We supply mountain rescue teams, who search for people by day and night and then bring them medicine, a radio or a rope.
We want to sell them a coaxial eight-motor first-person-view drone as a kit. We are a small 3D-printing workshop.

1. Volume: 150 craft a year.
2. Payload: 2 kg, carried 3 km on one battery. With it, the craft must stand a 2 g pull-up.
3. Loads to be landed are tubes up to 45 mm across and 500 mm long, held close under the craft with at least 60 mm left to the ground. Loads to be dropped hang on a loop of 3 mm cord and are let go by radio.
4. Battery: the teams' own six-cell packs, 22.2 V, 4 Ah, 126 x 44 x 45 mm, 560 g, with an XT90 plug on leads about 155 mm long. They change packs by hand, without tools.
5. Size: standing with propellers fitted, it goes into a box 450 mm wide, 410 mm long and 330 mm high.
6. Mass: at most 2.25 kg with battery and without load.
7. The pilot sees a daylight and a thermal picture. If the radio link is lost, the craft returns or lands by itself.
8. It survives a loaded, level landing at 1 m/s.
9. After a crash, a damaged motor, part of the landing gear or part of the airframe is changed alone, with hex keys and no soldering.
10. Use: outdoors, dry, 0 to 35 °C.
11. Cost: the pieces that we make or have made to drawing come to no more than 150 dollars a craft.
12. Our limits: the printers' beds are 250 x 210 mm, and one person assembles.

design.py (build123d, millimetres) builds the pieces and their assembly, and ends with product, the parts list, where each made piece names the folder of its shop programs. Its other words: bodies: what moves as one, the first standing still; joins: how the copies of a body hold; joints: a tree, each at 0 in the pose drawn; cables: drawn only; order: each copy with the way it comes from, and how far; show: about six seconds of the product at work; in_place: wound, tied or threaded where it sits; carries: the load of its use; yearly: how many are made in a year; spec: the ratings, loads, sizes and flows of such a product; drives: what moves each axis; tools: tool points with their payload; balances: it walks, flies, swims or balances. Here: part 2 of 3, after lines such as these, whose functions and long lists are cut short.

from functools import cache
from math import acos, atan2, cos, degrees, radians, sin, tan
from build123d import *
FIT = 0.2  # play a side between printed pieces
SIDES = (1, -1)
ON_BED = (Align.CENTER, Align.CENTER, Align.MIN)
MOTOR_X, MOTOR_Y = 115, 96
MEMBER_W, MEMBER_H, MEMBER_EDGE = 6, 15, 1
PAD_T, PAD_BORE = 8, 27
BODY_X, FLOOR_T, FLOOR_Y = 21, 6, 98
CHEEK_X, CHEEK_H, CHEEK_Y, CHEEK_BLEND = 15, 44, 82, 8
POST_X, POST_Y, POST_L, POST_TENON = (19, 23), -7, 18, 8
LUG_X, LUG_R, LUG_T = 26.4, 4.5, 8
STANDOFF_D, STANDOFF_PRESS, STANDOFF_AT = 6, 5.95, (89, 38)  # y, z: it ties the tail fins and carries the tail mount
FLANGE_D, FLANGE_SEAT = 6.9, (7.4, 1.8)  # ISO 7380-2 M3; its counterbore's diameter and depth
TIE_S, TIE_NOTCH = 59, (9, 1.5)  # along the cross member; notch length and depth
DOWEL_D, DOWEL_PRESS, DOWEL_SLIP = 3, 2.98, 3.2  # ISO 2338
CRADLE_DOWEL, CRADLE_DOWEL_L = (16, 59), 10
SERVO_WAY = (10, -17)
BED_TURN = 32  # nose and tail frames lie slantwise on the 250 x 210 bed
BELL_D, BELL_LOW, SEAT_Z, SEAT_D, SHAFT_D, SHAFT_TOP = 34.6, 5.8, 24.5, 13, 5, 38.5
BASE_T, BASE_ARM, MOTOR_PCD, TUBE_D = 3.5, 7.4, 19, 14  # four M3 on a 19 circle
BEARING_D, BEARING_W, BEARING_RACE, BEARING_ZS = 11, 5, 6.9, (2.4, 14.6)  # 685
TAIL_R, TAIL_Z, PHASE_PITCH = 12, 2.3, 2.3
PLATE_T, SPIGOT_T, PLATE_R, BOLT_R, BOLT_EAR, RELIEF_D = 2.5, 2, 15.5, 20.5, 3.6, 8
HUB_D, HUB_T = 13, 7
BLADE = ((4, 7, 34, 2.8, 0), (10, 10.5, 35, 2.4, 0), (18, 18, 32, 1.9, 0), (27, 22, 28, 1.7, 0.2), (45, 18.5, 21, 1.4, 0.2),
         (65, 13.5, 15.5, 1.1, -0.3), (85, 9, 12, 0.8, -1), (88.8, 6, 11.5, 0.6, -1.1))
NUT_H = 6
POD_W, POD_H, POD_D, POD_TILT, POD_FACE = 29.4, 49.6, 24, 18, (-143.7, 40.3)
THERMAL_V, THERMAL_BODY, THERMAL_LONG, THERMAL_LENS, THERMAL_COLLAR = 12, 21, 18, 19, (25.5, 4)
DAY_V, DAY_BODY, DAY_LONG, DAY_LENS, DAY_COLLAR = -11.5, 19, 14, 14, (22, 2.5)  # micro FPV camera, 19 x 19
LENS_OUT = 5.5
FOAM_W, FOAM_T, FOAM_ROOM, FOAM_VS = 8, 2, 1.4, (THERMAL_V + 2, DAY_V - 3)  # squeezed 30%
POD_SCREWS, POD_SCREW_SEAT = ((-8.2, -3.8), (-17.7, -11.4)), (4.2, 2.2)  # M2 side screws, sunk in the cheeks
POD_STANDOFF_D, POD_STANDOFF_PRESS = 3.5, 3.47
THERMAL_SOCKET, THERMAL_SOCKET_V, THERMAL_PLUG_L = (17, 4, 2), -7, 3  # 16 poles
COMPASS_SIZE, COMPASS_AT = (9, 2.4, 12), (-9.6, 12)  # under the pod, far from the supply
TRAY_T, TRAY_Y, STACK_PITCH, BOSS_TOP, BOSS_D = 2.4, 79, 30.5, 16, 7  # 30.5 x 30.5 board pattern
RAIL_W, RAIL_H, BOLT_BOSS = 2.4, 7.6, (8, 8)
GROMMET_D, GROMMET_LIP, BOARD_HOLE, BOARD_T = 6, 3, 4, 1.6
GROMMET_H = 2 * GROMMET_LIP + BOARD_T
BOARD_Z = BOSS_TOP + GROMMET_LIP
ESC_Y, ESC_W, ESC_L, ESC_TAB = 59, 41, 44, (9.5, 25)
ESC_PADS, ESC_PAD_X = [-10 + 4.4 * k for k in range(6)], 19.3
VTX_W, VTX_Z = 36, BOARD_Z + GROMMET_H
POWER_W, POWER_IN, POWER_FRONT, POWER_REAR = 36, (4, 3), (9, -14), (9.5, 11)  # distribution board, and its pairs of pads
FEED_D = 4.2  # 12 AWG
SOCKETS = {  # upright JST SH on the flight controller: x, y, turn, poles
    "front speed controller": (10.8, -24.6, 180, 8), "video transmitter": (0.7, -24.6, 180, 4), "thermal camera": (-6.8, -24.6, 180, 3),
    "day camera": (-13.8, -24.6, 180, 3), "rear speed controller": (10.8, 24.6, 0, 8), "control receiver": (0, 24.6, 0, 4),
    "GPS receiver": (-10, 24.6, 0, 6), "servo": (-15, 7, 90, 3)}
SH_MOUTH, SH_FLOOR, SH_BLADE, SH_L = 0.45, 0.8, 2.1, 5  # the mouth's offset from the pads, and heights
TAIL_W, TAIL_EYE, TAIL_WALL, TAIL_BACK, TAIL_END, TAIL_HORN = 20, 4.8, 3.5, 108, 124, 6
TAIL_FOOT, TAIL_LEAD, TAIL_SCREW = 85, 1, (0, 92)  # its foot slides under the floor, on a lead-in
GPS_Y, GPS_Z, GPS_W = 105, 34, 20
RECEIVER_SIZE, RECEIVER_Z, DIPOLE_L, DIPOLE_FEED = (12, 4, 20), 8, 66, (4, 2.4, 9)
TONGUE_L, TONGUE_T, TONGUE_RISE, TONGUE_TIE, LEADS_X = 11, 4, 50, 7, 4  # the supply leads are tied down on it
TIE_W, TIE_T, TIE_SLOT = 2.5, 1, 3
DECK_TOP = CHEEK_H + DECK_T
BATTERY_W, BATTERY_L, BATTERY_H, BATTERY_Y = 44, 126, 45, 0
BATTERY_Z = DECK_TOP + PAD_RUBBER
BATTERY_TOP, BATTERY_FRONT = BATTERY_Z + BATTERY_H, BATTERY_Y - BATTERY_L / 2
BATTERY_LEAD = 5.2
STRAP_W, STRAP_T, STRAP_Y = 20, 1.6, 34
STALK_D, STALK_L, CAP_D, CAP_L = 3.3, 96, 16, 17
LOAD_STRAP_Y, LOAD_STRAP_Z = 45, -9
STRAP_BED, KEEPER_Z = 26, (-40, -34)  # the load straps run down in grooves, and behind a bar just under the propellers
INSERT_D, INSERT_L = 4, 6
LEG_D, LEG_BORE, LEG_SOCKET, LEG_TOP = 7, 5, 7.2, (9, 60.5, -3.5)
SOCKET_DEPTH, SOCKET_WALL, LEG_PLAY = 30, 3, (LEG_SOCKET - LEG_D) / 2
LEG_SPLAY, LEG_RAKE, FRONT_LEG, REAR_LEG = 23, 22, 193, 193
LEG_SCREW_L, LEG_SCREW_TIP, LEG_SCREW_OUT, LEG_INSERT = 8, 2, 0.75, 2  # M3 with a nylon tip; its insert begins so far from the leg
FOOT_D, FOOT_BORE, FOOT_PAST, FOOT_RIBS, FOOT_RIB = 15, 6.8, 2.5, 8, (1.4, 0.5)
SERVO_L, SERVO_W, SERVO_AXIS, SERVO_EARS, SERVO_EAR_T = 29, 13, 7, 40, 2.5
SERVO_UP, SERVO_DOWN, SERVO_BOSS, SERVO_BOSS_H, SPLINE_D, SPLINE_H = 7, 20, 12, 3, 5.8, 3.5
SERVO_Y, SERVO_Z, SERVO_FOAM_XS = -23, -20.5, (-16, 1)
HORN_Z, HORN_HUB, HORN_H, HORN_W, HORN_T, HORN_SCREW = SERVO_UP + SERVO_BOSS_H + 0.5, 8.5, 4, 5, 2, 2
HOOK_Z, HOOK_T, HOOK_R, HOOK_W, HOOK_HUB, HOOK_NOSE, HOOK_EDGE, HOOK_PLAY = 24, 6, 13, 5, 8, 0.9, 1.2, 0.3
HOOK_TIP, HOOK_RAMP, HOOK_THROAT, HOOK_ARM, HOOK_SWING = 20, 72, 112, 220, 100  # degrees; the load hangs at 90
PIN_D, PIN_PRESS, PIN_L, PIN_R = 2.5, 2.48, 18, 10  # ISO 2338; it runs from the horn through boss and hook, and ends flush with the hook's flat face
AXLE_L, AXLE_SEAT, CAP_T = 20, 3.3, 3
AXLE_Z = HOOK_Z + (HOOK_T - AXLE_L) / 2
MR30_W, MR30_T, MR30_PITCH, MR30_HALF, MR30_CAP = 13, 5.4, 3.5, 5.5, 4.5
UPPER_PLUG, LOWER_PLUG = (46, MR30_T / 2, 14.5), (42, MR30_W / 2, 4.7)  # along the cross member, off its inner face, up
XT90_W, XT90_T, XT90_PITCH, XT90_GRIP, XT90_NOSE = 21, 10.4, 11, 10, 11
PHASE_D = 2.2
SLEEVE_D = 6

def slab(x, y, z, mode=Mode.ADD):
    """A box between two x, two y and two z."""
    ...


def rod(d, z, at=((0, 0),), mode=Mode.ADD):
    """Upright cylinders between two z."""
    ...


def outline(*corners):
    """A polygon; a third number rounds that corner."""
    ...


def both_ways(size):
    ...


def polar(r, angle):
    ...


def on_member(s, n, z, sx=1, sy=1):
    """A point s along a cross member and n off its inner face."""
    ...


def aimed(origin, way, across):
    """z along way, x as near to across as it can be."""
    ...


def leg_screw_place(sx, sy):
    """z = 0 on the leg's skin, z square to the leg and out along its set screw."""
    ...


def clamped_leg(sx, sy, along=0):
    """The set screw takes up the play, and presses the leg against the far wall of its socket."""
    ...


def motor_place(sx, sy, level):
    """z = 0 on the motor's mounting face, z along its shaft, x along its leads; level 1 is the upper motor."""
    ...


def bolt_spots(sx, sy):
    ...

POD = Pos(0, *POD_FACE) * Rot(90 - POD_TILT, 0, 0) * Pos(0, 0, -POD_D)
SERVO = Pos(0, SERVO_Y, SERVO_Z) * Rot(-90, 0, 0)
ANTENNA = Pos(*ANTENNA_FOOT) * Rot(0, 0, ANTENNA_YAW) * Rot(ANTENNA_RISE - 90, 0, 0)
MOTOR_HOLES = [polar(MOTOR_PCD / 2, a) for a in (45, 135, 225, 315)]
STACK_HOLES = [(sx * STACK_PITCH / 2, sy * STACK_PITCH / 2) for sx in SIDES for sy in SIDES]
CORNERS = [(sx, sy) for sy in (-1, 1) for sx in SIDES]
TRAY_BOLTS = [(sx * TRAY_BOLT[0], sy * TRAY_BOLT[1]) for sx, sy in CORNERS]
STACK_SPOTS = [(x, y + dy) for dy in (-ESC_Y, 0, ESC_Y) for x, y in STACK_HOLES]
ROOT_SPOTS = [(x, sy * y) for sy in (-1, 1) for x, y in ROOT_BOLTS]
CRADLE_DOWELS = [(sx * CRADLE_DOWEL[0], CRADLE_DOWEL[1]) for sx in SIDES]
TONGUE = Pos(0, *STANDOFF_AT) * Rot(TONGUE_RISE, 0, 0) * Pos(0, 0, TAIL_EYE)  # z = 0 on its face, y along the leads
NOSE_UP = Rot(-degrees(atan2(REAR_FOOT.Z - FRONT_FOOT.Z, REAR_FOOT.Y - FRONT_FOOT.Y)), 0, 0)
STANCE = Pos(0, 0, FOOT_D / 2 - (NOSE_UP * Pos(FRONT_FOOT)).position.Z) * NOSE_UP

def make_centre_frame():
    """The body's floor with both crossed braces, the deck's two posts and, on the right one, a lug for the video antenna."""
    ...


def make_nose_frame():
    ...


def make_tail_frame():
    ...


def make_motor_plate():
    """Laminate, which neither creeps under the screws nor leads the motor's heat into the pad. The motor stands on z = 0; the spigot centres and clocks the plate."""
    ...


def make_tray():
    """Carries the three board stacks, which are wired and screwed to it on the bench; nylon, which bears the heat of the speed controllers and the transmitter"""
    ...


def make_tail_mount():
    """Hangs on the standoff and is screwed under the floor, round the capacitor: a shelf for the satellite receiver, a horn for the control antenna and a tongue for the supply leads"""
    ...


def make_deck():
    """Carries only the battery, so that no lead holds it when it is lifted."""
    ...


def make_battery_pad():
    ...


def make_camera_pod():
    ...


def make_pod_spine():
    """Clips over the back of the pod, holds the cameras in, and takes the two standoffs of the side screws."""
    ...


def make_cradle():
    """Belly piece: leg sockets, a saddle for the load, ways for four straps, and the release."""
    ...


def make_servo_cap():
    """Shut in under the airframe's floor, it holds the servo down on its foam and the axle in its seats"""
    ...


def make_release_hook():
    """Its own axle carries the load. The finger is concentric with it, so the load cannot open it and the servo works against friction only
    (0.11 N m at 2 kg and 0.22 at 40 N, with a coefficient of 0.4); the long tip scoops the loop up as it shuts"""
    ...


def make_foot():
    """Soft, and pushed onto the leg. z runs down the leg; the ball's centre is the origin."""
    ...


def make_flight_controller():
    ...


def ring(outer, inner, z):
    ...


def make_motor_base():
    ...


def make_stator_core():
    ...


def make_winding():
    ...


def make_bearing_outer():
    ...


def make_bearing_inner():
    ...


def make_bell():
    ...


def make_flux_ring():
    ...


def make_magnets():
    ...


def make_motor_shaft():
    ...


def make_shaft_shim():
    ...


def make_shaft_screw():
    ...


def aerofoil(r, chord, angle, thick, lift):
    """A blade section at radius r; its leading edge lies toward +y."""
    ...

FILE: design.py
def make_propeller_ccw():
    with BuildPart() as blade:
        loft([aerofoil(*row) for row in BLADE])
    with BuildPart() as propeller:
        Cylinder(HUB_D / 2, HUB_T)
        with PolarLocations(0, 3):
            add(blade.part)
        Cylinder(SHAFT_D / 2 + 0.03, HUB_T, mode=Mode.SUBTRACT)
    return propeller.part


def make_propeller_cw():
    with BuildPart() as propeller:
        add(mirror(make_propeller_ccw(), Plane.XZ, mode=Mode.PRIVATE))
    return propeller.part


def make_propeller_nut():
    with BuildPart() as nut:
        rod(10.5, (0, 1))
        with BuildSketch():
            RegularPolygon(4, 6, major_radius=False)
        extrude(amount=NUT_H - 1.5)
        rod(7.6, (0, NUT_H))
        fillet(nut.edges().group_by(Axis.Z)[-1], 0.8)
        rod(SHAFT_D, (0, NUT_H), mode=Mode.SUBTRACT)
    return nut.part


def button_screw(length, flange=0):
    """ISO 7380 M3; ISO 7380-2 has a flange."""
    with BuildPart() as screw:
        revolve(Plane.XZ * outline((0, -length), (1.15, -length), (1.5, 0.35 - length), (1.5, 0), (2.85, 0), (2.85, 0.4),
                                   (2.1, 1.35, 2), (1.2, 1.65), (0, 1.65)), Axis.Z)
        if flange:
            rod(flange, (0, 0.6))
        with BuildSketch(Plane.XY.offset(1.65)):
            RegularPolygon(1, 6, major_radius=False)
        extrude(amount=-1.1, mode=Mode.SUBTRACT)
    return screw.part


def cap_screw(d, length, head, key):
    """ISO 4762."""
    with BuildPart() as screw:
        rod(d, (-length, 0))
        rod(head, (0, d))
        chamfer(screw.edges().group_by(Axis.Z)[0] + screw.edges().group_by(Axis.Z)[-1], d / 10)
        with BuildSketch(Plane.XY.offset(d)):
            RegularPolygon(key / 2, 6, major_radius=False)
        extrude(amount=-0.55 * d, mode=Mode.SUBTRACT)
    return screw.part


def make_motor_screw():
    return button_screw(8)


def make_pad_bolt():
    return button_screw(6)


def make_lower_pad_bolt():
    return cap_screw(3, 6, 5.5, 2.5)


def make_cradle_screw():
    return button_screw(12)


def make_frame_screw():
    return button_screw(10, FLANGE_D)


def make_tray_bolt():
    return button_screw(20, FLANGE_D)


def make_stack_screw():
    return button_screw(20)


def make_controller_screw():
    return button_screw(12)


def make_pod_screw():
    return cap_screw(2, 8, 3.8, 1.5)


def make_leg_screw():
    """z = 0 is where its tip presses. The tip is a nylon plug, which spares the tube; drawn in one with the screw"""
    with BuildPart() as screw:
        rod(3, (LEG_SCREW_OUT, LEG_SCREW_L))
        chamfer(screw.edges().filter_by(GeomType.CIRCLE), 0.3)
        rod(LEG_SCREW_TIP, (0, LEG_SCREW_OUT))
        with BuildSketch(Plane.XY.offset(LEG_SCREW_L)):
            RegularPolygon(0.75, 6, major_radius=False)
        extrude(amount=-1.8, mode=Mode.SUBTRACT)
    return screw.part


def make_insert():
    return ring(INSERT_D, 3, (-INSERT_L, 0))


def make_pad_insert():
    return ring(INSERT_D, 3, (-PAD_T, 0))


def standoff(outer, thread):
    """Reaches from cheek to cheek."""
    with BuildPart() as sleeve:
        rod(outer, (0, 2 * CHEEK_X))
        chamfer(sleeve.edges().filter_by(GeomType.CIRCLE), 0.2)
        rod(thread, (0, 2 * CHEEK_X), mode=Mode.SUBTRACT)
    return sleeve.part


def make_standoff():
    return standoff(STANDOFF_D, 3)


def make_pod_standoff():
    return standoff(POD_STANDOFF_D, 2)


def dowel(d, length):
    with BuildPart() as pin:
        rod(d, (0, length))
        chamfer(pin.edges().filter_by(GeomType.CIRCLE), 0.3)
    return pin.part


def make_cradle_dowel():
    return dowel(DOWEL_D, CRADLE_DOWEL_L)


def make_hook_axle():
    return dowel(DOWEL_D, AXLE_L)


def make_drive_pin():
    return dowel(PIN_D, PIN_L)


def make_front_leg():
    return ring(LEG_D, LEG_BORE, (0, FRONT_LEG))


def make_rear_leg():
    return ring(LEG_D, LEG_BORE, (0, REAR_LEG))


def make_cable_tie():
    """Round a cross member and its six wires: x off the member's inner face, z up."""
    top = MEMBER_H - TIE_NOTCH[1]
    loop = lambda t: [(-MEMBER_W - t, -t), (2 + t / 2, -t, 1 + t), (12.6 + t, 4 - t / 2, 1 + t), (4.2 + t, 19.4 + t, 1 + t),
                      (0.6 - t / 2, 19.4 + t, 1 + t), (-0.6 - t / 2, top + t), (-MEMBER_W - t, top + t)]
    with BuildPart() as tie:
        with BuildSketch(Plane.XZ):
            add(outline(*loop(1)))
            add(outline(*loop(0)), mode=Mode.SUBTRACT)
        extrude(amount=1.25, both=True)
        slab((-MEMBER_W - 3.6, -MEMBER_W), both_ways(2.35), (top - 4, top + 1))
    return tie.part


def tail_tie(low, *crown):
    """Round the tail mount, from y = low to y = 0, and over what lies on it; crown: corners of its inner face there."""
    x = TAIL_W / 2
    with BuildPart() as tie:
        with BuildSketch():
            inside = outline((-x, low), (x, low), (x, 0), *crown, (-x, 0))
            offset(inside, TIE_T)
            add(inside, mode=Mode.SUBTRACT)
        extrude(amount=TIE_W / 2, both=True)
        slab((x, x + 3.6), (low - TIE_T, low + 3.5), both_ways(2.35))
    return tie.part


def make_lead_tie():
    r = BATTERY_LEAD / 2
    return tail_tie(TIE_T - TONGUE_T, (TAIL_W / 2 - 0.4, 2 * r + 0.1, r), (LEADS_X - r - 1, 2 * r + 0.1, r))


def make_antenna_tie():
    wide, thick, _ = DIPOLE_FEED
    return tail_tie(-TIE_SLOT, (wide / 2, thick), (-wide / 2, thick))


# ---- Bought: electrics ----

def make_speed_controller():
    """Four channels; the battery tabs lie toward +y, the signal socket toward -y"""
    with BuildPart() as esc:
        with BuildSketch():
            RectangleRounded(ESC_W, ESC_L, 3)
            with Locations(*[(sx * ESC_TAB[0], ESC_TAB[1] - 2) for sx in SIDES]):
                RectangleRounded(6, 9, 1)
            with Locations(*STACK_HOLES):
                Circle(BOARD_HOLE / 2, mode=Mode.SUBTRACT)
        extrude(amount=BOARD_T)
        with Locations((0, 0, BOARD_T / 2)):
            with GridLocations(26, 5.6, 2, 4), GridLocations(1, 1, 1, 1):  # power transistors on both faces
                Box(6, 5, BOARD_T + 2)
            with GridLocations(5.6, 26, 2, 2):
                Box(5, 6, BOARD_T + 2)
            with GridLocations(9, 9, 2, 2):  # a controller for each channel
                Box(5, 5, BOARD_T + 1.8)
        with Locations(*[(sx * ESC_PAD_X, y, BOARD_T) for sx in SIDES for y in ESC_PADS]):
            Box(2, 2.8, 0.4, align=ON_BED)
        slab((-5, 5), (-ESC_L / 2, -ESC_L / 2 + 4.3), (BOARD_T, BOARD_T + 2.9))  # JST SH, 8 poles
    return esc.part


def make_capacitor():
    """Lies beyond the speed controller's tabs, on its two legs"""
    with BuildPart() as can:
        with Locations((0, ESC_L / 2 + 12, BOARD_T + 0.4)):
            Cylinder(5, 20, rotation=(90, 0, 0))
        chamfer(can.edges().filter_by(GeomType.CIRCLE), 0.5)
        for sx in SIDES:
            slab((sx * 2.1, sx * 2.9), (ESC_L / 2 - 3, ESC_L / 2 + 3), (BOARD_T, BOARD_T + 0.8))
    return can.part


def make_video_transmitter():
    with BuildPart() as vtx:
        with BuildSketch():
            RectangleRounded(VTX_W, VTX_W + 1, 2.5)
            with Locations(*STACK_HOLES):
                Circle(BOARD_HOLE / 2, mode=Mode.SUBTRACT)
        extrude(amount=BOARD_T)
        slab((-11.5, 11.5), (-16, 12), (BOARD_T, BOARD_T + 3))
        with Locations((0, -2, BOARD_T + 3)), GridLocations(3.1, 1, 8, 1):
            Box(1.2, 28, 4, align=ON_BED)
        slab((-11, -7), (13, VTX_W / 2 + 2), (BOARD_T, BOARD_T + 4))  # MMCX socket
        slab((1, 7), (14, VTX_W / 2), (BOARD_T, BOARD_T + 2.9))  # JST SH, 4 poles
    return vtx.part


def make_power_board():
    """Inlet pads on top, and underneath a pair for each speed controller"""
    with BuildPart() as board:
        with BuildSketch():
            RectangleRounded(POWER_W, POWER_W + 1, 2.5)
            with Locations(*STACK_HOLES):
                Circle(BOARD_HOLE / 2, mode=Mode.SUBTRACT)
        extrude(amount=BOARD_T)
        for (x, y), z in ((POWER_IN, BOARD_T), (POWER_FRONT, 0), (POWER_REAR, 0)):
            with Locations((x, y, z), (-x, y, z)):
                Box(5.6, 8, 0.4)
    return board.part


def make_grommet():
    with BuildPart() as grommet:
        rod(GROMMET_D, (0, GROMMET_H))
        chamfer(grommet.edges().filter_by(GeomType.CIRCLE), 0.6)
        add(ring(GROMMET_D, BOARD_HOLE, (GROMMET_LIP, GROMMET_LIP + BOARD_T)), mode=Mode.SUBTRACT)
        rod(3, (0, GROMMET_H), mode=Mode.SUBTRACT)
    return grommet.part


def make_receiver():
    """Sleeved board; y = 0 is the taped face"""
    with BuildPart() as receiver:
        Box(*RECEIVER_SIZE, align=(Align.CENTER, Align.MIN, Align.MIN))
        fillet(receiver.edges().filter_by(Axis.Z), 1)
    return receiver.part


def make_control_antenna():
    """Upright dipole, clear of the body"""
    with BuildPart() as antenna:
        with Locations((0, DIPOLE_FEED[1] / 2)):
            Box(*DIPOLE_FEED)
            Cylinder(0.9, DIPOLE_L)
    return antenna.part


def make_compass():
    with BuildPart() as compass:  # sleeved board; y = 0 is the taped face
        Box(*COMPASS_SIZE, align=(Align.CENTER, Align.MAX, Align.CENTER))
        fillet(compass.edges().filter_by(Axis.Z), 0.6)
    return compass.part


def make_gps():
    with BuildPart() as gps:
        slab(both_ways(GPS_W / 2), both_ways(GPS_W / 2), (0, 3.6))
        with BuildSketch(Plane.XY.offset(3.6)):
            RectangleRounded(GPS_W - 2, GPS_W - 2, 2)  # ceramic patch
        extrude(amount=4)
    return gps.part


def camera(body, long, lens):
    r, front = lens / 2, POD_D + LENS_OUT
    with BuildPart() as unit:
        slab(both_ways(body / 2), both_ways(body / 2), (0, long))
        revolve(Plane.XZ * outline((0, long), (r, long), (r, front - 0.5), (r - 0.5, front), (r - 1.6, front), (r - 1.8, front - 1),
                                   (r - 2.6, front - 1), (r * 0.55, front - 2.5), (0, front - 2.5)), Axis.Z)
    return unit.part


def lens_glass(lens):
    r, seat = lens / 2 * 0.55, POD_D + LENS_OUT - 2.5
    with BuildPart() as glass:
        with BuildSketch(Plane.XZ):
            with BuildLine():
                Polyline((0, seat + 1.6), (0, seat), (r, seat))
                TangentArc((0, seat + 1.6), (r, seat), tangent=(1, 0))
            make_face()
        revolve(axis=Axis.Z)
    return glass.part


def make_thermal_camera():
    with BuildPart() as unit:
        add(camera(THERMAL_BODY, THERMAL_LONG, THERMAL_LENS))
        with Locations((0, THERMAL_SOCKET_V)):
            Box(*THERMAL_SOCKET, align=(Align.CENTER, Align.CENTER, Align.MAX))
    return unit.part


def make_thermal_plug():
    """The part of the housing that stands out of the socket; z = 0 is the socket's mouth"""
    with BuildPart() as plug:
        extrude(keyed(THERMAL_SOCKET[0], THERMAL_SOCKET[1] - 1), THERMAL_PLUG_L, dir=(0, 0, -1))
    return plug.part


def make_thermal_lens():
    return lens_glass(THERMAL_LENS)


def make_day_camera():
    with BuildPart() as unit:
        add(camera(DAY_BODY, DAY_LONG, DAY_LENS))
        slab((-9, -5), (3, 9), (-2, 0))  # socket
    return unit.part


def make_day_lens():
    return lens_glass(DAY_LENS)


def make_camera_foam():
    with BuildPart() as foam:
        Box(FOAM_W, FOAM_W, FOAM_T, align=ON_BED)
    return foam.part


def make_servo_foam():
    return make_camera_foam()


def make_antenna_stalk():
    with BuildPart() as stalk:
        rod(STALK_D, (0, STALK_L))
    return stalk.part


def make_antenna_cap():
    with BuildPart() as cap:
        rod(CAP_D, (STALK_L, STALK_L + CAP_L))
        fillet(cap.edges().filter_by(GeomType.CIRCLE), 3.5)
    return cap.part


def make_servo_case():
    middle = SERVO_AXIS - SERVO_L / 2
    with BuildPart() as case:
        slab((SERVO_AXIS - SERVO_L, SERVO_AXIS), both_ways(SERVO_W / 2), (-SERVO_DOWN, SERVO_UP))
        fillet(case.edges().filter_by(Axis.Z), 0.6)
        slab((middle - SERVO_EARS / 2, middle + SERVO_EARS / 2), both_ways(SERVO_W / 2), (0, SERVO_EAR_T))
        rod(3, (0, SERVO_EAR_T), [(middle + sx * (SERVO_L + SERVO_EARS) / 4, 0) for sx in SIDES], Mode.SUBTRACT)
        boss = (SERVO_UP, SERVO_UP + SERVO_BOSS_H)
        rod(SERVO_BOSS, boss)
        rod(6, boss, [(-7, 0)])
        rod(SPLINE_D + 0.4, (boss[1] - 2, boss[1]), mode=Mode.SUBTRACT)
    return case.part


def make_servo_output():
    top = SERVO_UP + SERVO_BOSS_H
    with BuildPart() as output:
        rod(SPLINE_D, (top - 2, top + SPLINE_H))
        rod(HORN_SCREW, (top - 1.8, top + SPLINE_H), mode=Mode.SUBTRACT)
        with Locations((0, 0, top + 0.4)), PolarLocations(SPLINE_D / 2, 25):
            Box(0.48, 0.3, SPLINE_H, align=ON_BED, mode=Mode.SUBTRACT)
    return output.part


def make_servo_horn():
    with BuildPart() as horn:
        rod(HORN_HUB, (0, HORN_H))
        with BuildSketch(Plane.XY.offset(HORN_H)):
            with Locations(polar(PIN_R / 2, HOOK_ARM)):
                SlotCenterToCenter(PIN_R, HORN_W, rotation=HOOK_ARM)
        extrude(amount=-HORN_T)
        rod(SPLINE_D, (0, SERVO_UP + SERVO_BOSS_H + SPLINE_H - HORN_Z), mode=Mode.SUBTRACT)  # on the 25-tooth spline
        rod(HORN_SCREW + FIT, (0, HORN_H), mode=Mode.SUBTRACT)
        rod(PIN_PRESS, (0, HORN_H), [polar(PIN_R, HOOK_ARM)], Mode.SUBTRACT)
    return horn.part


def make_horn_screw():
    return cap_screw(HORN_SCREW, 5, 3.8, 1.5)


def make_battery():
    with BuildPart() as pack:
        Box(BATTERY_W, BATTERY_L, BATTERY_H, align=ON_BED)
        fillet(pack.edges(), 2.5)
        with Locations(*[(sx * BATTERY_W / 2, 0, BATTERY_H * 2 / 3) for sx in SIDES]):  # the wrap sinks in between two cells
            Cylinder(0.5, BATTERY_L, rotation=(90, 0, 0), mode=Mode.SUBTRACT)
        with BuildPart():  # the wrap swells over the cells' tabs
            slab(both_ways(BATTERY_W / 2 - 3), (-BATTERY_L / 2 - 3, -BATTERY_L / 2 + 3), (4, BATTERY_H - 9))
            fillet(edges(), 2.5)
    return pack.part


def keyed(wide, thick):
    """A plug's section, with two corners cut off so that it mates one way only."""
    w, t, c = wide / 2, thick / 2, thick * 0.28
    return outline((-w, -t, 0.6), (w - c, -t), (w, c - t), (w, t - c), (w - c, t), (-w, t, 0.6))


def make_battery_plug():
    with BuildPart() as plug:
        extrude(keyed(XT90_W, XT90_T), XT90_GRIP + 3, dir=(0, 0, 1))
        extrude(keyed(XT90_W - 2.4, XT90_T - 2.4), XT90_GRIP + 3 + XT90_NOSE, dir=(0, 0, 1))
        rod(4.5, (XT90_GRIP, XT90_GRIP + 3 + XT90_NOSE), [(sx * XT90_PITCH / 2, 0) for sx in SIDES], Mode.SUBTRACT)
    return plug.part


def make_craft_plug():
    with BuildPart() as plug:
        extrude(keyed(XT90_W, XT90_T), XT90_GRIP + XT90_NOSE, dir=(0, 0, 1))
        extrude(Pos(0, 0, XT90_GRIP) * keyed(XT90_W - 2.2, XT90_T - 2.2), XT90_NOSE, dir=(0, 0, 1), mode=Mode.SUBTRACT)
        rod(4.5, (XT90_GRIP, XT90_GRIP + XT90_NOSE - 1), [(sx * XT90_PITCH / 2, 0) for sx in SIDES])
    return plug.part


def make_balance_plug():
    with BuildPart() as plug:  # JST XH, 7 poles
        slab((-9.7, 9.7), (-2.2, 2.2), (0, 7.7))
        slab((-10.3, 10.3), (-2.2, 2.8), (0, 1))
        with Locations((0, 0, 7.7)), GridLocations(2.5, 1, 7, 1):
            Box(1.1, 1.1, 6, mode=Mode.SUBTRACT)
    return plug.part


def signal_plug(poles):
    """JST SH housing, 1 mm pitch; z = 0 is its nose"""
    with BuildPart() as plug:
        extrude(keyed(poles + 0.5, 1.4), SH_BLADE, dir=(0, 0, 1))
        slab(both_ways(poles / 2 + 1), both_ways(1.4), (SH_BLADE, SH_L))
    return plug.part


def make_plug_3p():
    return signal_plug(3)


def make_plug_4p():
    return signal_plug(4)


def make_plug_6p():
    return signal_plug(6)


def make_plug_8p():
    return signal_plug(8)


MR30_POLES = [(k * MR30_PITCH, 0) for k in (-1, 0, 1)]


def make_motor_plug():
    """The motor's half, with three pins; z = 0 is where the halves meet."""
    with BuildPart() as plug:
        extrude(keyed(MR30_W, MR30_T), MR30_HALF, dir=(0, 0, 1))
        extrude(keyed(MR30_W - 1.6, MR30_T - 1.6), MR30_HALF - 1.5, dir=(0, 0, 1), mode=Mode.SUBTRACT)
        rod(1.6, (0.5, MR30_HALF), MR30_POLES)
    return plug.part


def make_motor_socket():
    with BuildPart() as socket:
        extrude(keyed(MR30_W, MR30_T), MR30_HALF, dir=(0, 0, -1))
        extrude(keyed(MR30_W - 1.6, MR30_T - 1.6), MR30_HALF - 1.5, dir=(0, 0, 1))
        rod(1.6, (0, MR30_HALF), MR30_POLES, Mode.SUBTRACT)
    return socket.part


def make_plug_cap():
    with BuildPart() as cap:
        extrude(Pos(0, 0, MR30_HALF) * keyed(MR30_W, MR30_T), MR30_CAP, dir=(0, 0, 1))
        rod(PHASE_D + 0.4, (MR30_HALF, MR30_HALF + MR30_CAP), MR30_POLES, Mode.SUBTRACT)
    return cap.part


# ---- Bought: straps, drawn across x and z ----

def buckle(x, z, angle):
    with Locations(Pos(x, 0, z) * Rot(0, -angle, 0)):
        for along in (-4, 4):
            with Locations((along, 0, 0)):
                Box(2.4, STRAP_W + 4, 3)
        with GridLocations(1, STRAP_W + 2, 1, 2):
            Box(10, 2, 3)


def battery_strap(*crown):
    """Round battery and body; crown: corners of its inner face over the battery's top."""
    x, t = BATTERY_W / 2, STRAP_T
    with BuildPart() as strap:
        with BuildSketch(Plane.XZ):
            inside = outline((-x, BATTERY_Z), (-BODY_X, 0), (BODY_X, 0), (x, BATTERY_Z), *crown)
            offset(inside, t)
            add(inside, mode=Mode.SUBTRACT)
            with Locations((x + 1.4 * t, BATTERY_Z + BATTERY_H * 0.45)):  # the end, laid back on its hooks
                Rectangle(t, BATTERY_H * 0.9)
        extrude(amount=STRAP_W / 2, both=True)
    return strap.part


def make_front_battery_strap():
    x, lift = BATTERY_W / 2, BATTERY_TOP + BATTERY_LEAD + 0.8
    with BuildPart() as strap:  # it passes over the two leads
        add(battery_strap((x, BATTERY_TOP, 2), (0, lift + 0.3, 8), (-12, lift, 6), (-x, BATTERY_TOP, 2)))
        buckle(-5, lift + STRAP_T + 0.8, 0)
    return strap.part


def make_rear_battery_strap():
    x = BATTERY_W / 2
    with BuildPart() as strap:
        add(battery_strap((x, BATTERY_TOP, 2.5), (-x, BATTERY_TOP, 2.5)))
        buckle(8, BATTERY_TOP + STRAP_T + 1, 0)
    return strap.part


def webbing(*run):
    """A length of webbing along a smooth curve through points (x, z)."""
    curve = Edge.make_spline([Vector(x, 0, z) for x, z in run])
    faces = [[curve @ (k / 24) + (curve % (k / 24)).cross(Vector(0, way * STRAP_T / 2, 0)) for k in range(25)] for way in SIDES]
    rim = Wire([Edge.make_spline(faces[0]), Edge.make_line(faces[0][-1], faces[1][-1]),
                Edge.make_spline(faces[1][::-1]), Edge.make_line(faces[1][0], faces[0][0])])
    extrude(Pos(0, -STRAP_W / 2, 0) * Face(rim), STRAP_W, dir=(0, 1, 0))


def through_cradle():
    """The run of a load strap that lies in the cradle's slot and turns down its grooves; gives where it hangs from."""
    x, z, t = STRAP_BED + FIT, LOAD_STRAP_Z, STRAP_T
    low = KEEPER_Z[0] - 3
    extrude(Plane.XZ * outline((-x, low), (-x, z), (x, z), (x, low), (x + t, low), (x + t, z + t, t), (-x - t, z + t, t), (-x - t, low)),
            STRAP_W / 2, both=True)
    return x + t / 2 + 0.1, low + 1


def make_front_load_strap():
    with BuildPart() as strap:
        x, z = through_cradle()
        webbing((-x, z), (-x - 2.5, -53), (-34, -74), (-30, -94), (-18, -106), (-1, -110), (17, -103), (29, -87), (33, -68), (x + 2.5, -52), (x, z))
        webbing((-24, -102.5), (-15, -108.6), (-1, -111.3), (11, -109.6), (22, -107))  # the end, laid back on its hooks
        buckle(-27, -99, -50)
    return strap.part


def make_rear_load_strap():
    """Hangs open."""
    with BuildPart() as strap:
        x, z = through_cradle()
        webbing((-x, z), (-x - 3.5, -51), (-42, -76), (-43, -110), (-40, -140))
        webbing((x, z), (x + 4.5, -50), (41, -63), (45, -82), (44, -102), (38, -122), (25, -144), (10, -160))
        webbing((12, -159.5), (28, -149), (48, -122))
        buckle(11, -159, 40)
    return strap.part


# ---- Places ----

# Name, corner, level (1 upper), way of turning seen from above (1 anticlockwise), angle of a blade.
# The front pairs counter-rotate. Each rear pair turns one way, the left against the right, so four rotors turn each way and their torques cancel;
# the flight controller's mixer takes yaw from the difference between the upper and lower rotors of the front pairs.
ROTORS = [("front left upper", 1, -1, 1, -1, 81), ("front left lower", 1, -1, -1, 1, 72),
          ("front right upper", -1, -1, 1, 1, 87), ("front right lower", -1, -1, -1, -1, 72),
          ("rear left upper", 1, 1, 1, 1, 50), ("rear left lower", 1, 1, -1, 1, 61),
          ("rear right upper", -1, 1, 1, -1, 14), ("rear right lower", -1, 1, -1, -1, 17)]
MOTORS = [motor_place(sx, sy, level) for _, sx, sy, level, _, _ in ROTORS]
ESCS = [Pos(0, sy * ESC_Y, BOARD_Z) * Rot(0, 0, 90 - sy * 90) for sy in (-1, 1)]
VTX = Pos(0, -ESC_Y, VTX_Z)
POWER = Pos(0, ESC_Y, VTX_Z)
RECEIVER = Pos(0, TAIL_BACK, RECEIVER_Z)
COMPASS = POD * Pos(COMPASS_AT[0], -POD_H / 2, COMPASS_AT[1])
THERMAL_PLUG = POD * Pos(0, THERMAL_V + THERMAL_SOCKET_V, -THERMAL_SOCKET[2])
BATTERY_PLUG = aimed((-4, 20, 106.5), (-0.12, 0.92, 0.35), (-0.2, 0, 1))
CRAFT_PLUG = aimed((-25, 121, 52), (-0.86, 0.29, 0.43), (0, 0, 1))
BALANCE_PLUG = aimed((-22, -115, 56), (0.1, -0.8, -0.35), (0.5, -0.2, 0.87))


def propeller_places(hand):
    return [Pos((motor_place(sx, sy, level) * Pos(0, 0, SEAT_Z + HUB_T / 2)).position) * Rot(0, 0, angle)
            for _, sx, sy, level, way, angle in ROTORS if way == hand]


def plug_place(sx, sy, level):
    """z runs out along the cross member, x across the poles: the upper motor's plug stands on edge, the lower one's lies flat."""
    spot = UPPER_PLUG if level > 0 else LOWER_PLUG
    origin = on_member(*spot, sx, sy)
    across = Vector(0, 0, 1) if level > 0 else on_member(spot[0], spot[1] + 1, spot[2], sx, sy) - origin
    return Plane(origin, across, on_member(spot[0] + 1, *spot[1:], sx, sy) - origin).location


def socket_place(x, y, turn, _):
    return Pos(x, y, BOARD_Z + BOARD_T + SH_FLOOR) * Rot(0, 0, turn) * Pos(0, SH_MOUTH)


def socket_places(poles):
    return [socket_place(*socket) for socket in SOCKETS.values() if socket[-1] == poles]


PLUGS = [plug_place(sx, sy, level) for _, sx, sy, level, _, _ in ROTORS]
TIES = [Plane(on_member(TIE_S, 0, 0, sx, sy), on_member(0, 1, 0, sx, sy) - on_member(0, 0, 0, sx, sy), (0, 0, 1)).location for sx, sy in CORNERS]
BOLTS = [spot for corner in CORNERS for spot in bolt_spots(*corner)]
LEG_SCREWS = [leg_screw_place(*corner) for corner in CORNERS]
INSERTS = [*[("Cradle-1", Pos(sx * LUG_X, POST_Y)) for sx in SIDES], *[("Cradle-1", place * Pos(0, 0, LEG_INSERT + INSERT_L)) for place in LEG_SCREWS],
           *[("Tray-1", Pos(*s, FLOOR_T + BOLT_BOSS[1])) for s in TRAY_BOLTS], *[("Tray-1", Pos(*s, BOSS_TOP)) for s in STACK_SPOTS],
           *[("Nose frame-1" if y < 0 else "Tail frame-1", Pos(x, y, FLOOR_T)) for x, y in ROOT_SPOTS], ("Tail frame-1", Pos(*TAIL_SCREW, INSERT_L))]
GROMMETS = [Pos(x, y, BOSS_TOP) for x, y in STACK_SPOTS] + [Pos(x, y, BOSS_TOP + GROMMET_H) for x, y in STACK_SPOTS if abs(y) > STACK_PITCH]
ACROSS = Pos(-CHEEK_X, 0, 0) * Rot(0, 90, 0)  # lays a standoff between the cheeks


def copies(piece, places):
    return [STANCE * place * piece for place in places]


if __name__ == "__main__":
    under_plate, bolt_seat = -PLATE_T - SPIGOT_T, LOAD_STRAP_Z + STRAP_T + 2 * FIT + FLANGE_SEAT[1]
    assembly = Compound(children=[
        STANCE * make_centre_frame(),  # Centre frame-1
        STANCE * Rot(0, 0, -BED_TURN) * make_nose_frame(),  # Nose frame-1

        STANCE * Rot(0, 0, -BED_TURN) * make_tail_frame(),  # Tail frame-1
        STANCE * Pos(0, 0, FLOOR_T) * make_tray(),  # Tray-1
        STANCE * Pos(0, *STANDOFF_AT) * ACROSS * make_standoff(),  # Standoff-1
        *copies(make_frame_screw(), [*[Pos(*s, bolt_seat) * Rot(180, 0, 0) for s in ROOT_SPOTS], Pos(*TAIL_SCREW, -TAIL_HORN / 2) * Rot(180, 0, 0),
                                     *[Pos(sx * (BODY_X - FLANGE_SEAT[1]), *STANDOFF_AT) * Rot(0, sx * 90, 0) for sx in SIDES]]),  # Frame screw
        STANCE * make_tail_mount(),  # Tail mount-1
        STANCE * TONGUE * Pos(0, -TONGUE_TIE) * Rot(90, 0, 0) * make_lead_tie(),  # Lead tie-1
        STANCE * Pos(0, TAIL_END) * make_antenna_tie(),  # Antenna tie-1
        STANCE * Pos(0, 0, CHEEK_H) * make_deck(),  # Deck-1
        STANCE * Pos(0, BATTERY_Y, DECK_TOP) * make_battery_pad(),  # Battery pad-1
        STANCE * POD * make_camera_pod(),  # Camera pod-1
        STANCE * POD * make_pod_spine(),  # Pod spine-1
        *copies(make_pod_standoff(), [POD * Pos(0, v, w) * ACROSS for v, w in POD_SCREWS]),  # Pod standoff
        *copies(make_pod_screw(), [POD * Pos(sx * (BODY_X - POD_SCREW_SEAT[1]), v, w) * Rot(0, sx * 90, 0) for sx in SIDES for v, w in POD_SCREWS]),  # Pod screw
        STANCE * THERMAL_PLUG * make_thermal_plug(),  # Thermal plug-1
        STANCE * COMPASS * make_compass(),  # Compass-1
        STANCE * POD * Pos(0, THERMAL_V) * make_thermal_camera(),  # Thermal camera-1
        STANCE * POD * Pos(0, THERMAL_V) * make_thermal_lens(),  # Thermal lens-1
        STANCE * POD * Pos(0, DAY_V) * make_day_camera(),  # Day camera-1
        STANCE * POD * Pos(0, DAY_V) * make_day_lens(),  # Day lens-1
        *copies(make_camera_foam(), [POD * Pos(0, v, -FOAM_ROOM) for v in FOAM_VS]),  # Camera foam
        STANCE * make_cradle(),  # Cradle-1
        *copies(make_insert(), [place for _, place in INSERTS]),  # Insert
        *copies(make_cradle_screw(), [Pos(sx * LUG_X, POST_Y, LUG_T) for sx in SIDES]),  # Cradle screw
        *copies(make_tray_bolt(), [Pos(*s, bolt_seat) * Rot(180, 0, 0) for s in TRAY_BOLTS]),  # Tray bolt
        *copies(make_cradle_dowel(), [Pos(*s, -CRADLE_DOWEL_L / 2 - 2 * FIT) for s in CRADLE_DOWELS]),  # Cradle dowel
        STANCE * SERVO * make_servo_case(),  # Servo case-1
        STANCE * SERVO * make_servo_output(),  # Servo output-1
        STANCE * SERVO * Pos(0, 0, HORN_Z) * make_servo_horn(),  # Servo horn-1
        STANCE * SERVO * Pos(0, 0, HORN_Z + HORN_H) * make_horn_screw(),  # Horn screw-1
        STANCE * SERVO * Pos(0, 0, HOOK_Z) * make_release_hook(),  # Release hook-1
        STANCE * SERVO * Pos(0, 0, AXLE_Z) * make_hook_axle(),  # Hook axle-1
        STANCE * SERVO * Pos(*polar(PIN_R, HOOK_ARM), HOOK_Z + HOOK_T - PIN_L) * make_drive_pin(),  # Drive pin-1
        *copies(make_servo_foam(), [Pos(x, SERVO_Y + SERVO_EAR_T, SERVO_Z - SERVO_W / 2 - FOAM_ROOM) for x in SERVO_FOAM_XS]),  # Servo foam
        STANCE * make_servo_cap(),  # Servo cap-1
        *copies(make_front_leg(), [clamped_leg(sx, -1) for sx in SIDES]),  # Front leg
        *copies(make_rear_leg(), [clamped_leg(sx, 1) for sx in SIDES]),  # Rear leg
        *copies(make_leg_screw(), [place * Pos(0, 0, -LEG_PLAY) for place in LEG_SCREWS]),  # Leg screw
        *copies(make_foot(), [clamped_leg(sx, sy, (FRONT_LEG if sy < 0 else REAR_LEG) - FOOT_PAST) for sx, sy in CORNERS]),  # Foot
        *copies(make_motor_plate(), MOTORS),  # Motor plate
        *copies(make_motor_screw(), [m * Pos(*h, under_plate) * Rot(180, 0, 0) for m in MOTORS for h in MOTOR_HOLES]),  # Motor screw
        *copies(make_pad_bolt(), [Pos(*spot, PAD_T + PLATE_T) for spot in BOLTS]),  # Pad bolt
        *copies(make_lower_pad_bolt(), [Pos(*spot, -PLATE_T) * Rot(180, 0, 0) for spot in BOLTS]),  # Lower pad bolt
        *copies(make_pad_insert(), [Pos(*spot, PAD_T) for spot in BOLTS]),  # Pad insert
        *copies(make_motor_base(), MOTORS),  # Motor base
        *copies(make_stator_core(), MOTORS),  # Stator core
        *copies(make_winding(), MOTORS),  # Winding
        *copies(make_bearing_outer(), [m * Pos(0, 0, z) for m in MOTORS for z in BEARING_ZS]),  # Bearing outer ring
        *copies(make_bearing_inner(), [m * Pos(0, 0, z) for m in MOTORS for z in BEARING_ZS]),  # Bearing inner ring
        *copies(make_bell(), MOTORS),  # Bell
        *copies(make_flux_ring(), MOTORS),  # Flux ring
        *copies(make_magnets(), MOTORS),  # Magnets
        *copies(make_motor_shaft(), MOTORS),  # Motor shaft
        *copies(make_shaft_shim(), MOTORS),  # Shaft shim
        *copies(make_shaft_screw(), MOTORS),  # Shaft screw
        *copies(make_propeller_ccw(), propeller_places(1)),  # Propeller CCW
        *copies(make_propeller_cw(), propeller_places(-1)),  # Propeller CW
        *copies(make_propeller_nut(), [m * Pos(0, 0, SEAT_Z + HUB_T) for m in MOTORS]),  # Propeller nut
        *copies(make_motor_plug(), PLUGS),  # Motor plug
        *copies(make_motor_socket(), PLUGS),  # Motor socket
        *copies(make_plug_cap(), [p * Rot(turn, 0, 0) for p in PLUGS for turn in (0, 180)]),  # Plug cap
        *copies(make_cable_tie(), TIES),  # Cable tie
        *copies(make_grommet(), GROMMETS),  # Grommet
        *copies(make_stack_screw(), [g * Pos(0, 0, GROMMET_H) for g in GROMMETS[len(STACK_SPOTS):]]),  # Stack screw
        *copies(make_controller_screw(), [Pos(*h, BOSS_TOP + GROMMET_H) for h in STACK_HOLES]),  # Controller screw
        STANCE * POWER * make_power_board(),  # Power board-1
        *copies(make_speed_controller(), ESCS),  # Speed controller
        *copies(make_capacitor(), ESCS),  # Capacitor
        STANCE * Pos(0, 0, BOARD_Z) * make_flight_controller(),  # Flight controller-1
        *copies(make_plug_3p(), socket_places(3)),  # Plug 3P
        *copies(make_plug_4p(), socket_places(4)),  # Plug 4P
        *copies(make_plug_6p(), socket_places(6)),  # Plug 6P
        *copies(make_plug_8p(), socket_places(8)),  # Plug 8P
        STANCE * VTX * make_video_transmitter(),  # Video transmitter-1
        STANCE * RECEIVER * make_receiver(),  # Control receiver-1
        STANCE * Pos(0, TAIL_END) * make_control_antenna(),  # Control antenna-1
        STANCE * Pos(0, GPS_Y, GPS_Z) * make_gps(),  # GPS receiver-1
        STANCE * ANTENNA * make_antenna_stalk(),  # Antenna stalk-1
        STANCE * ANTENNA * make_antenna_cap(),  # Antenna cap-1
        STANCE * Pos(0, BATTERY_Y, BATTERY_Z) * make_battery(),  # Battery-1
        STANCE * BATTERY_PLUG * make_battery_plug(),  # Battery plug-1
        STANCE * BALANCE_PLUG * make_balance_plug(),  # Balance plug-1
        STANCE * CRAFT_PLUG * make_craft_plug(),  # Craft plug-1
        STANCE * Pos(0, -STRAP_Y, 0) * make_front_battery_strap(),  # Front battery strap-1
        STANCE * Pos(0, STRAP_Y, 0) * make_rear_battery_strap(),  # Rear battery strap-1
        STANCE * Pos(0, -LOAD_STRAP_Y, 0) * make_front_load_strap(),  # Front load strap-1
        STANCE * Pos(0, LOAD_STRAP_Y, 0) * make_rear_load_strap(),  # Rear load strap-1
    ])


# ---- Wiring ----

RED = "#e2452d plastic"


def spot(place, *point):
    return (place * Pos(*point)).position


def stood(point):
    return [round(v, 3) for v in spot(STANCE, *point)]


def way(direction):
    return [round(v, 6) for v in spot(NOSE_UP, *direction)]


def cable(d, finish, *corners):
    """A cable along straight runs, with each corner rounded to 4.5 diameters or as far as the runs allow."""
    corners = [Vector(c) for c in corners]
    runs = [b - a for a, b in zip(corners, corners[1:])]
    turns = [0, *[tan(radians(a.get_angle(b)) / 2) for a, b in zip(runs, runs[1:])], 0]
    through = [(corners[0], runs[0])]
    for k in range(1, len(runs)):
        before, after = runs[k - 1].normalized(), runs[k].normalized()
        radius = min(4.5 * d, *[runs[j].length / (turns[j] + turns[j + 1]) for j in (k - 1, k)])
        reach, middle = radius * turns[k], (after - before).normalized()
        through += [(corners[k] - before * reach, before),
                    (corners[k] + middle * ((radius ** 2 + reach ** 2) ** 0.5 - radius), before + after), (corners[k] + after * reach, after)]
    through.append((corners[-1], runs[-1]))
    through = [p for p, q in zip(through, through[1:]) if (p[0] - q[0]).length > 0.8] + through[-1:]
    return {"d": d, "finish": finish, "through": [["frame", stood(p), way(v.normalized())] for p, v in through]}


def phase_wires(sx, sy, level):
    """Three wires from a motor's winding to its plug, and three from the socket to the speed controller's pads."""
    motor, wires = motor_place(sx, sy, level), []
    s, n, z = UPPER_PLUG if level > 0 else LOWER_PLUG
    for k in (-1, 0, 1):
        pole = (n, z + k * MR30_PITCH) if level > 0 else (n + k * MR30_PITCH, z)
        along = lambda s: on_member(s, *pole, sx, sy)
        side = k * PHASE_PITCH * sx * sy * level
        low = [on_member(80 + 2 * k, n, 9 + PHASE_PITCH * k, sx, sy), along(65)]  # down behind the member
        wires.append(cable(PHASE_D, "black rubber", spot(motor, TAIL_R, side, TAIL_Z), spot(motor, 23 + k, side, TAIL_Z),
                           *(low if level > 0 else [along(76 - 2 * k)]), along(s + MR30_HALF)))
        pad_y = ESC_Y + ESC_PADS[1 + k if level > 0 else 4 - k]
        pad = (sx * ESC_PAD_X, sy * pad_y, BOARD_Z + BOARD_T + 0.8)
        if level > 0:
            over = [along(28.5), (sx * 28, sy * (pad_y + 11), 30 + 3 * k)]
        else:
            over = [along(25), (sx * 25, along(25).Y, 27 - 2.5 * k)]
        wires.append(cable(PHASE_D, "black rubber", along(s - MR30_HALF), *over, pad))
    return wires


def supply_wires():
    """One pair runs from the distribution board over the tail mount's tongue to the craft's plug, and one from it to each speed controller's tabs."""
    r, (tab_x, tab_y), wires = FEED_D / 2, ESC_TAB, []
    for pole, finish, rise, bow, straight in ((1, "black rubber", 5.5, (13, 103, 62), 17.5), (-1, RED, 4, (4, 101, 59), 18.5)):
        pad, x = spot(POWER, pole * POWER_IN[0], POWER_IN[1], BOARD_T + BATTERY_LEAD / 2 + FIT), LEADS_X + pole * (BATTERY_LEAD / 2 + 0.1)
        tongue = [spot(TONGUE, x, y, BATTERY_LEAD / 2) for y in (-TONGUE_L - 6.5, rise)]
        enter = [spot(CRAFT_PLUG, pole * XT90_PITCH / 2, 0, z) for z in (-straight, 2)]  # into the solder cup
        lead = cable(BATTERY_LEAD, finish, pad, *tongue, bow, *enter)
        wires += [lead, {"d": SLEEVE_D, "finish": "black rubber", "through": lead["through"][-3:]}]  # with its heat-shrink sleeve
        wires.append(cable(FEED_D, finish, spot(POWER, pole * POWER_REAR[0], POWER_REAR[1], -r), (pole * tab_x, ESC_Y + tab_y, BOARD_Z + BOARD_T + r)))
        # to the front, where the controller lies the other way round: down between two boards, and side by side under the flight controller
        x, level = -pole * POWER_FRONT[0], FLOOR_T + 6.5
        wires.append(cable(FEED_D, finish, spot(POWER, x, POWER_FRONT[1], -r), (x, 36.5, VTX_Z - r), (x, 26.4, level), (-pole * (r + 0.1), 2, level),
                           (-pole * (r + 0.1), -ESC_Y + 4, level), (-pole * 7, -ESC_Y - 12, level), (-pole * tab_x, -ESC_Y - tab_y, BOARD_Z - r)))
    return wires


def battery_wires():
    front, top = BATTERY_FRONT, BATTERY_TOP + BATTERY_LEAD / 2 + 0.3
    enter = lambda pole: [spot(BATTERY_PLUG, pole * XT90_PITCH / 2, 0, z) for z in (-16, 0)]
    wires = [cable(BATTERY_LEAD, RED, (-19, front - 1, 70), (-21, front - 21, 71), (-2.5, front - 19, top + 1), (-2.5, -44, top), (-2.5, -22, top), *enter(-1)),
             cable(BATTERY_LEAD, "black rubber", (-19, front - 1, 54), (-28, front - 22, 53), (-24, front - 19, top + 3), (-8.5, -50, top), (-8.5, -20, top), *enter(1))]
    for k in range(7):  # balance lead: a tap at each end of each cell
        across = 7.5 - 2.5 * k
        wires.append(cable(1.4, "black rubber" if k else RED, (8 + k / 2, front - 2, 84 - 1.4 * k), (3 + k / 2, front - 13, 82 - 1.6 * k),
                           (-13 + k / 2, -96, 70 - 1.8 * k), spot(BALANCE_PLUG, across, 0, -9), spot(BALANCE_PLUG, across, 0, 0)))
    return wires


def servo_core(k, finish):
    """One of the servo's three: over the board's edge, under the board, and down through the floor."""
    d, under_board = 1.1, 16.5
    start, end = spot(socket_place(*SOCKETS["servo"]), k, 0, SH_L), spot(SERVO, SERVO_AXIS, k * d, 4 - SERVO_DOWN)
    way_x, way_y, beside = SERVO_WAY[0] - 1, SERVO_WAY[1] + k * d, -BODY_X - 1
    return cable(d, finish, start, (start.X, start.Y, 31), (beside, start.Y, 31), (beside, start.Y, under_board), (-6, k * d - 2, under_board),
                 (way_x, way_y, under_board), (way_x, way_y, -6 - k * d), (SERVO_AXIS + 5, end.Y + 8, -8 - k * d), (SERVO_AXIS + 8, end.Y, end.Z), end)


def signal_wires():
    rise = lambda name, z, pole=0: [top := spot(socket_place(*SOCKETS[name]), pole, 0, SH_L), (top.X, top.Y, z)]
    esc_socket = lambda sy: (0, sy * (ESC_Y - ESC_L / 2), BOARD_Z + BOARD_T + 1.5)
    under_deck, flank = CHEEK_H - 1.5, TAIL_W / 2 + 3
    aft = lambda x: [(x, 44, 36), (x, 74, 36), (x, 84, 28), (x, 96, 28)]  # over the rear stack, between the beam and the standoff
    return [
        *[cable(1.2, "grey plastic", *rise(name, 33), (4, sy * 29, 33), (0, sy * 30, esc_socket(sy)[2]), esc_socket(sy))
          for sy, name in ((-1, "front speed controller"), (1, "rear speed controller"))],
        cable(1.2, "grey plastic", *rise("video transmitter", VTX_Z + 5), spot(VTX, 4, VTX_W / 2 + 4, 3), spot(VTX, 4, VTX_W / 2, 3)),
        cable(1.4, "grey plastic", *rise("thermal camera", under_deck), (-7, -98, under_deck), spot(THERMAL_PLUG, -7, 0, -9), spot(THERMAL_PLUG, -7, 0, -THERMAL_PLUG_L)),
        cable(1.4, "grey plastic", *rise("day camera", under_deck), (-10, -98, under_deck), spot(POD, -7, DAY_V + 7.5, -12), spot(POD, -7, DAY_V + 7.5, -2)),
        *[cable(1.2, "grey plastic", *rise("control receiver", 36, k), *aft(flank + 0.7 * k), spot(RECEIVER, flank + 0.7 * k, 2.4 + 0.7 * k, 16),
                spot(RECEIVER, RECEIVER_SIZE[0] / 2, 2.4 + 0.7 * k, 16)) for k in SIDES],  # its supply pair and its signal pair
        cable(1.2, "black rubber", spot(RECEIVER, 0, 2, 0), spot(RECEIVER, 0, 2, -4), (0, TAIL_END, RECEIVER_Z - 4)),
        cable(1.4, "grey plastic", *rise("GPS receiver", 36, 1.5), *aft(-flank), (-flank - 3, GPS_Y, GPS_Z + 2), (-GPS_W / 2, GPS_Y, GPS_Z + 2)),
        cable(1.4, "grey plastic", *rise("GPS receiver", under_deck - 2, -1.5), (-flank, -40, under_deck - 3), (-flank, -75, under_deck), (-flank, -103, under_deck), (-flank, -103, 6),
              spot(COMPASS, 0, -1.2, -COMPASS_SIZE[2] - 4), spot(COMPASS, 0, -1.2, -COMPASS_SIZE[2] / 2)),
        *[servo_core(k, finish) for k, finish in ((-1, RED), (0, "black rubber"), (1, "white plastic"))],
        cable(1.4, "black rubber", spot(ANTENNA, 0, 0, 0), spot(ANTENNA, 0, 0, -20), (-9, -24, VTX_Z + 3.6), spot(VTX, -9, VTX_W / 2 + 2, 3.6)),
    ]


def numbered(name, count):
    return [f"{name}-{k + 1}" for k in range(count)]


def inserts(host):
    return [f"Insert-{k + 1}" for k, (name, _) in enumerate(INSERTS) if name == host]


def pad_inserts(host):
    """The innermost of a pad's three is in the end of the brace."""
    frame = lambda y: "Centre frame-1" if abs(y) < MOTOR_Y else "Nose frame-1" if y < 0 else "Tail frame-1"
    return [f"Pad insert-{k + 1}" for k, (_, y) in enumerate(BOLTS) if frame(y) == host]


def propeller(k):
    hand = ROTORS[k][4]
    return f"Propeller {'CCW' if hand > 0 else 'CW'}-{sum(r[4] == hand for r in ROTORS[:k + 1])}"


def turning(k):
    """What turns inside motor k."""
    return [f"{name}-{k + 1}" for name in ("Bell", "Flux ring", "Magnets", "Motor shaft", "Shaft shim", "Shaft screw")] + [
        f"Bearing inner ring-{2 * k + j}" for j in (1, 2)]


def standing(k):
    return [f"{name}-{k + 1}" for name in ("Motor base", "Stator core", "Winding")] + [f"Bearing outer ring-{2 * k + j}" for j in (1, 2)]


def put(names, direction=None, travel=30):
    step = {"put": [names] if isinstance(names, str) else names}
    return {**step, "from": way(direction), "travel": travel} if direction else step


def z_of(place, sign=1):
    return tuple(Plane(place).z_dir * sign)


def motor_steps(k):
    """Each motor is screwed to its plate on the bench, and then to the pad by three bolts of its own."""
    level, corner = ROTORS[k][3], k // 2
    return [{"group": f"motor {k + 1}", "steps": [
                put(standing(k) + turning(k)), put(f"Motor plate-{k + 1}", (0, 0, -level)), put(numbered("Motor screw", 32)[4 * k:4 * k + 4], (0, 0, -level))]},
            put(f"@motor {k + 1}", (0, 0, level)),
            put(numbered("Pad bolt" if level > 0 else "Lower pad bolt", 12)[3 * corner:3 * corner + 3], (0, 0, level), 50)]


def board_group(name, parts, first):
    return {"group": name, "steps": [put(parts), put([f"Grommet-{first + j}" for j in range(4)], UP, 15)]}


def thread(male, d, pitch, start, end, at=(0, 0)):
    return {"male": male, "d": d, "pitch": pitch, "from": [*at, start], "to": [*at, end]}


def printed(folder, finish="#2c2d30 plastic"):
    return {"folder": folder, "material": "PETG", "finish": finish}  # carbon-filled


def flanged(length, grams):
    return bought(f"flanged button-head socket screw M3 x {length}, with a locking patch", "steel", "blackened steel", grams, threads=[thread(True, 3, 0.5, 0, -length)])


def bought(name, material, finish, grams, **more):
    return {"bought": name, "material": material, "finish": finish, "grams": grams, **more}


UP, DOWN = (0, 0, 1), (0, 0, -1)
MOTOR = "brushless outrunner motor 2812, 1125 KV, 25.2 V, 45 A, shaft 5"
ESC = "four-channel brushless speed controller 60 A, 25.2 V, with 1000 uF 35 V capacitor"
SERVO_NAME = "hobby servo mini 22 g, 29 x 13 x 30, metal gears, 0.4 N m at 5 V"
RADIO = "control receiver 2.4 GHz with T antenna, 5 V 0.3 W"
TIE, FOAM = "releasable cable tie 2.5 x 100, nylon, 80 N", "self-adhesive foam pad 8 x 8 x 2"
THERMAL, DAY = "thermal camera module 256 x 192, 5 V 1.3 W", "micro FPV camera 19 x 19, 5 V 0.6 W"
AERIAL, MR30 = "circular polarised stalk antenna 5.8 GHz", "MR30 three-pole plug pair 30 A"
STRAP = "hook-and-loop webbing strap 20 wide with buckle"
FRAMES = ("Centre frame-1", "Nose frame-1", "Tail frame-1")
BLACK, YELLOW = "#1d1d1f plastic", "#f0b429 plastic"
ALL_ROTORS = range(len(ROTORS))
BOARDS = ("Speed controller-1", "Flight controller-1", "Speed controller-2", "Video transmitter-1", "Power board-1")  # in the order of their grommets

product = {
    "name": "Coaxial octocopter FPV drone",
    "yearly": 150,
    "pieces": {
        "Centre frame": printed("centre_frame"),
        "Nose frame": printed("nose_frame"),
        "Tail frame": printed("tail_frame"),
        "Motor plate": {"folder": "motor_plate", "material": "phenolic laminate", "finish": "#2c2d30 plastic"},
        "Tray": {"folder": "tray", "material": "PA12", "finish": "#2c2d30 plastic"},
        "Deck": printed("deck"),
        "Camera pod": printed("camera_pod", "#3a3b3f plastic"),
        "Pod spine": printed("pod_spine"),
        "Cradle": printed("cradle", "#505256 plastic"),
        "Release hook": printed("release_hook"),
        "Servo cap": printed("servo_cap"),
        "Tail mount": {"folder": "tail_mount", "material": "PETG", "finish": "#2c2d30 plastic"},  # unfilled, so that it screens no antenna
        "Foot": {"folder": "foot", "material": "TPU", "finish": "#2c2d30 plastic"},
        "Battery pad": {"folder": "battery_pad", "material": "rubber EPDM", "finish": "black rubber"},
        "Flight controller": {"folder": "flight_controller", "material": "FR4", "finish": "black plastic"},
        "Motor base": bought(MOTOR, "aluminium 7075", "black anodised", 5.4, threads=[thread(False, 3, 0.5, 0, BASE_T, h) for h in MOTOR_HOLES]),
        "Stator core": bought(MOTOR, "electrical steel", "dark grey paint", 21),
        "Winding": bought(MOTOR, "copper", "copper", 14),
        "Bearing outer ring": bought(MOTOR, "bearing steel", "steel", 1.3),
        "Bearing inner ring": bought(MOTOR, "bearing steel", "steel", 0.6),
        "Bell": bought(MOTOR, "aluminium 7075", "black anodised", 3.6),
        "Flux ring": bought(MOTOR, "steel", "#26272a paint", 12),
        "Magnets": bought(MOTOR, "neodymium N52H", "nickel", 13),
        "Motor shaft": bought(MOTOR, "titanium", "blackened steel", 3, threads=[thread(True, SHAFT_D, 0.8, SEAT_Z + 5, SHAFT_TOP)]),
        "Shaft shim": bought(MOTOR, "brass", "brass", 0.06),
        "Shaft screw": bought(MOTOR, "steel", "blackened steel", 0.6),
        "Propeller CCW": bought("three-blade propeller 7 x 4, anticlockwise, bore 5", "polycarbonate", "#8f8f8b plastic", 6.5),
        "Propeller CW": bought("three-blade propeller 7 x 4, clockwise, bore 5", "polycarbonate", "#8f8f8b plastic", 6.5),
        "Propeller nut": bought("flanged nylon-insert lock nut M5", "steel", "blackened steel", 1.7, threads=[thread(False, SHAFT_D, 0.8, 0, NUT_H)]),
        "Motor screw": {"bought": "ISO7380 M3x8", "finish": "blackened steel"},  # with a locking patch
        "Pad bolt": {"bought": "ISO7380 M3x6", "finish": "blackened steel"},  # with a locking patch
        "Lower pad bolt": {"bought": "ISO4762 M3x6"},  # with a locking patch
        "Pad insert": {"bought": "INSERT M3x8"},
        "Cradle screw": {"bought": "ISO7380 M3x12"},  # with a locking patch
        "Stack screw": {"bought": "ISO7380 M3x20"},  # with a locking patch
        "Controller screw": {"bought": "ISO7380 M3x12"},  # with a locking patch
        "Pod screw": {"bought": "ISO4762 M2x8", "finish": "blackened steel"},  # with a locking patch
        "Tray bolt": flanged(20, 1.3),
        "Frame screw": flanged(10, 0.8),
        "Leg screw": bought("set screw with nylon tip M3 x 8, socket 1.5", "steel, 45H", "black steel", 0.28, threads=[thread(True, 3, 0.5, LEG_SCREW_OUT, LEG_SCREW_L)]),  # with a locking patch
        "Standoff": bought("aluminium round spacer M3 x 30, threaded, outside 6", "aluminium", "black anodised", 1.8, threads=[thread(False, 3, 0.5, 0, 2 * CHEEK_X)]),
        "Pod standoff": bought("aluminium round standoff M2 x 30, threaded, outside 3.5", "aluminium", "black anodised", 0.6, threads=[thread(False, 2, 0.4, 0, 2 * CHEEK_X)]),
        "Insert": {"bought": "INSERT M3x6"},
        "Hook axle": {"bought": "ISO2338 3x20"},
        "Drive pin": {"bought": "ISO2338 2.5x18"},
        "Cradle dowel": {"bought": "ISO2338 3x10"},
        "Front leg": bought("carbon fibre tube 7 x 5 x 193", "carbon fibre", "#3c3d3f plastic", 5.6),
        "Rear leg": bought("carbon fibre tube 7 x 5 x 193", "carbon fibre", "#3c3d3f plastic", 5.6),
        **{name: bought(TIE, "pa66", BLACK, 0.3, flexible=True) for name in ("Cable tie", "Lead tie", "Antenna tie")},
        "Grommet": bought("silicone damping grommet M3 for a 4 mm hole", "silicone", "blue rubber", 0.15),
        "Speed controller": bought(ESC, "FR4 and copper", "#20262b plastic", 16),
        "Capacitor": bought(ESC, "aluminium", BLACK, 3),
        "Video transmitter": bought("video transmitter 5.8 GHz, 25.2 V 6 W, with heat sink", "FR4 and aluminium", "black anodised", 14),
        "Power board": bought("power distribution board 36 x 36, 25.2 V, 140 A, 260 A peak", "FR4 and copper", "#20262b plastic", 8),
        "Control receiver": bought(RADIO, "FR4", BLACK, 1.5),
        "Control antenna": bought(RADIO, "coaxial cable", BLACK, 1),
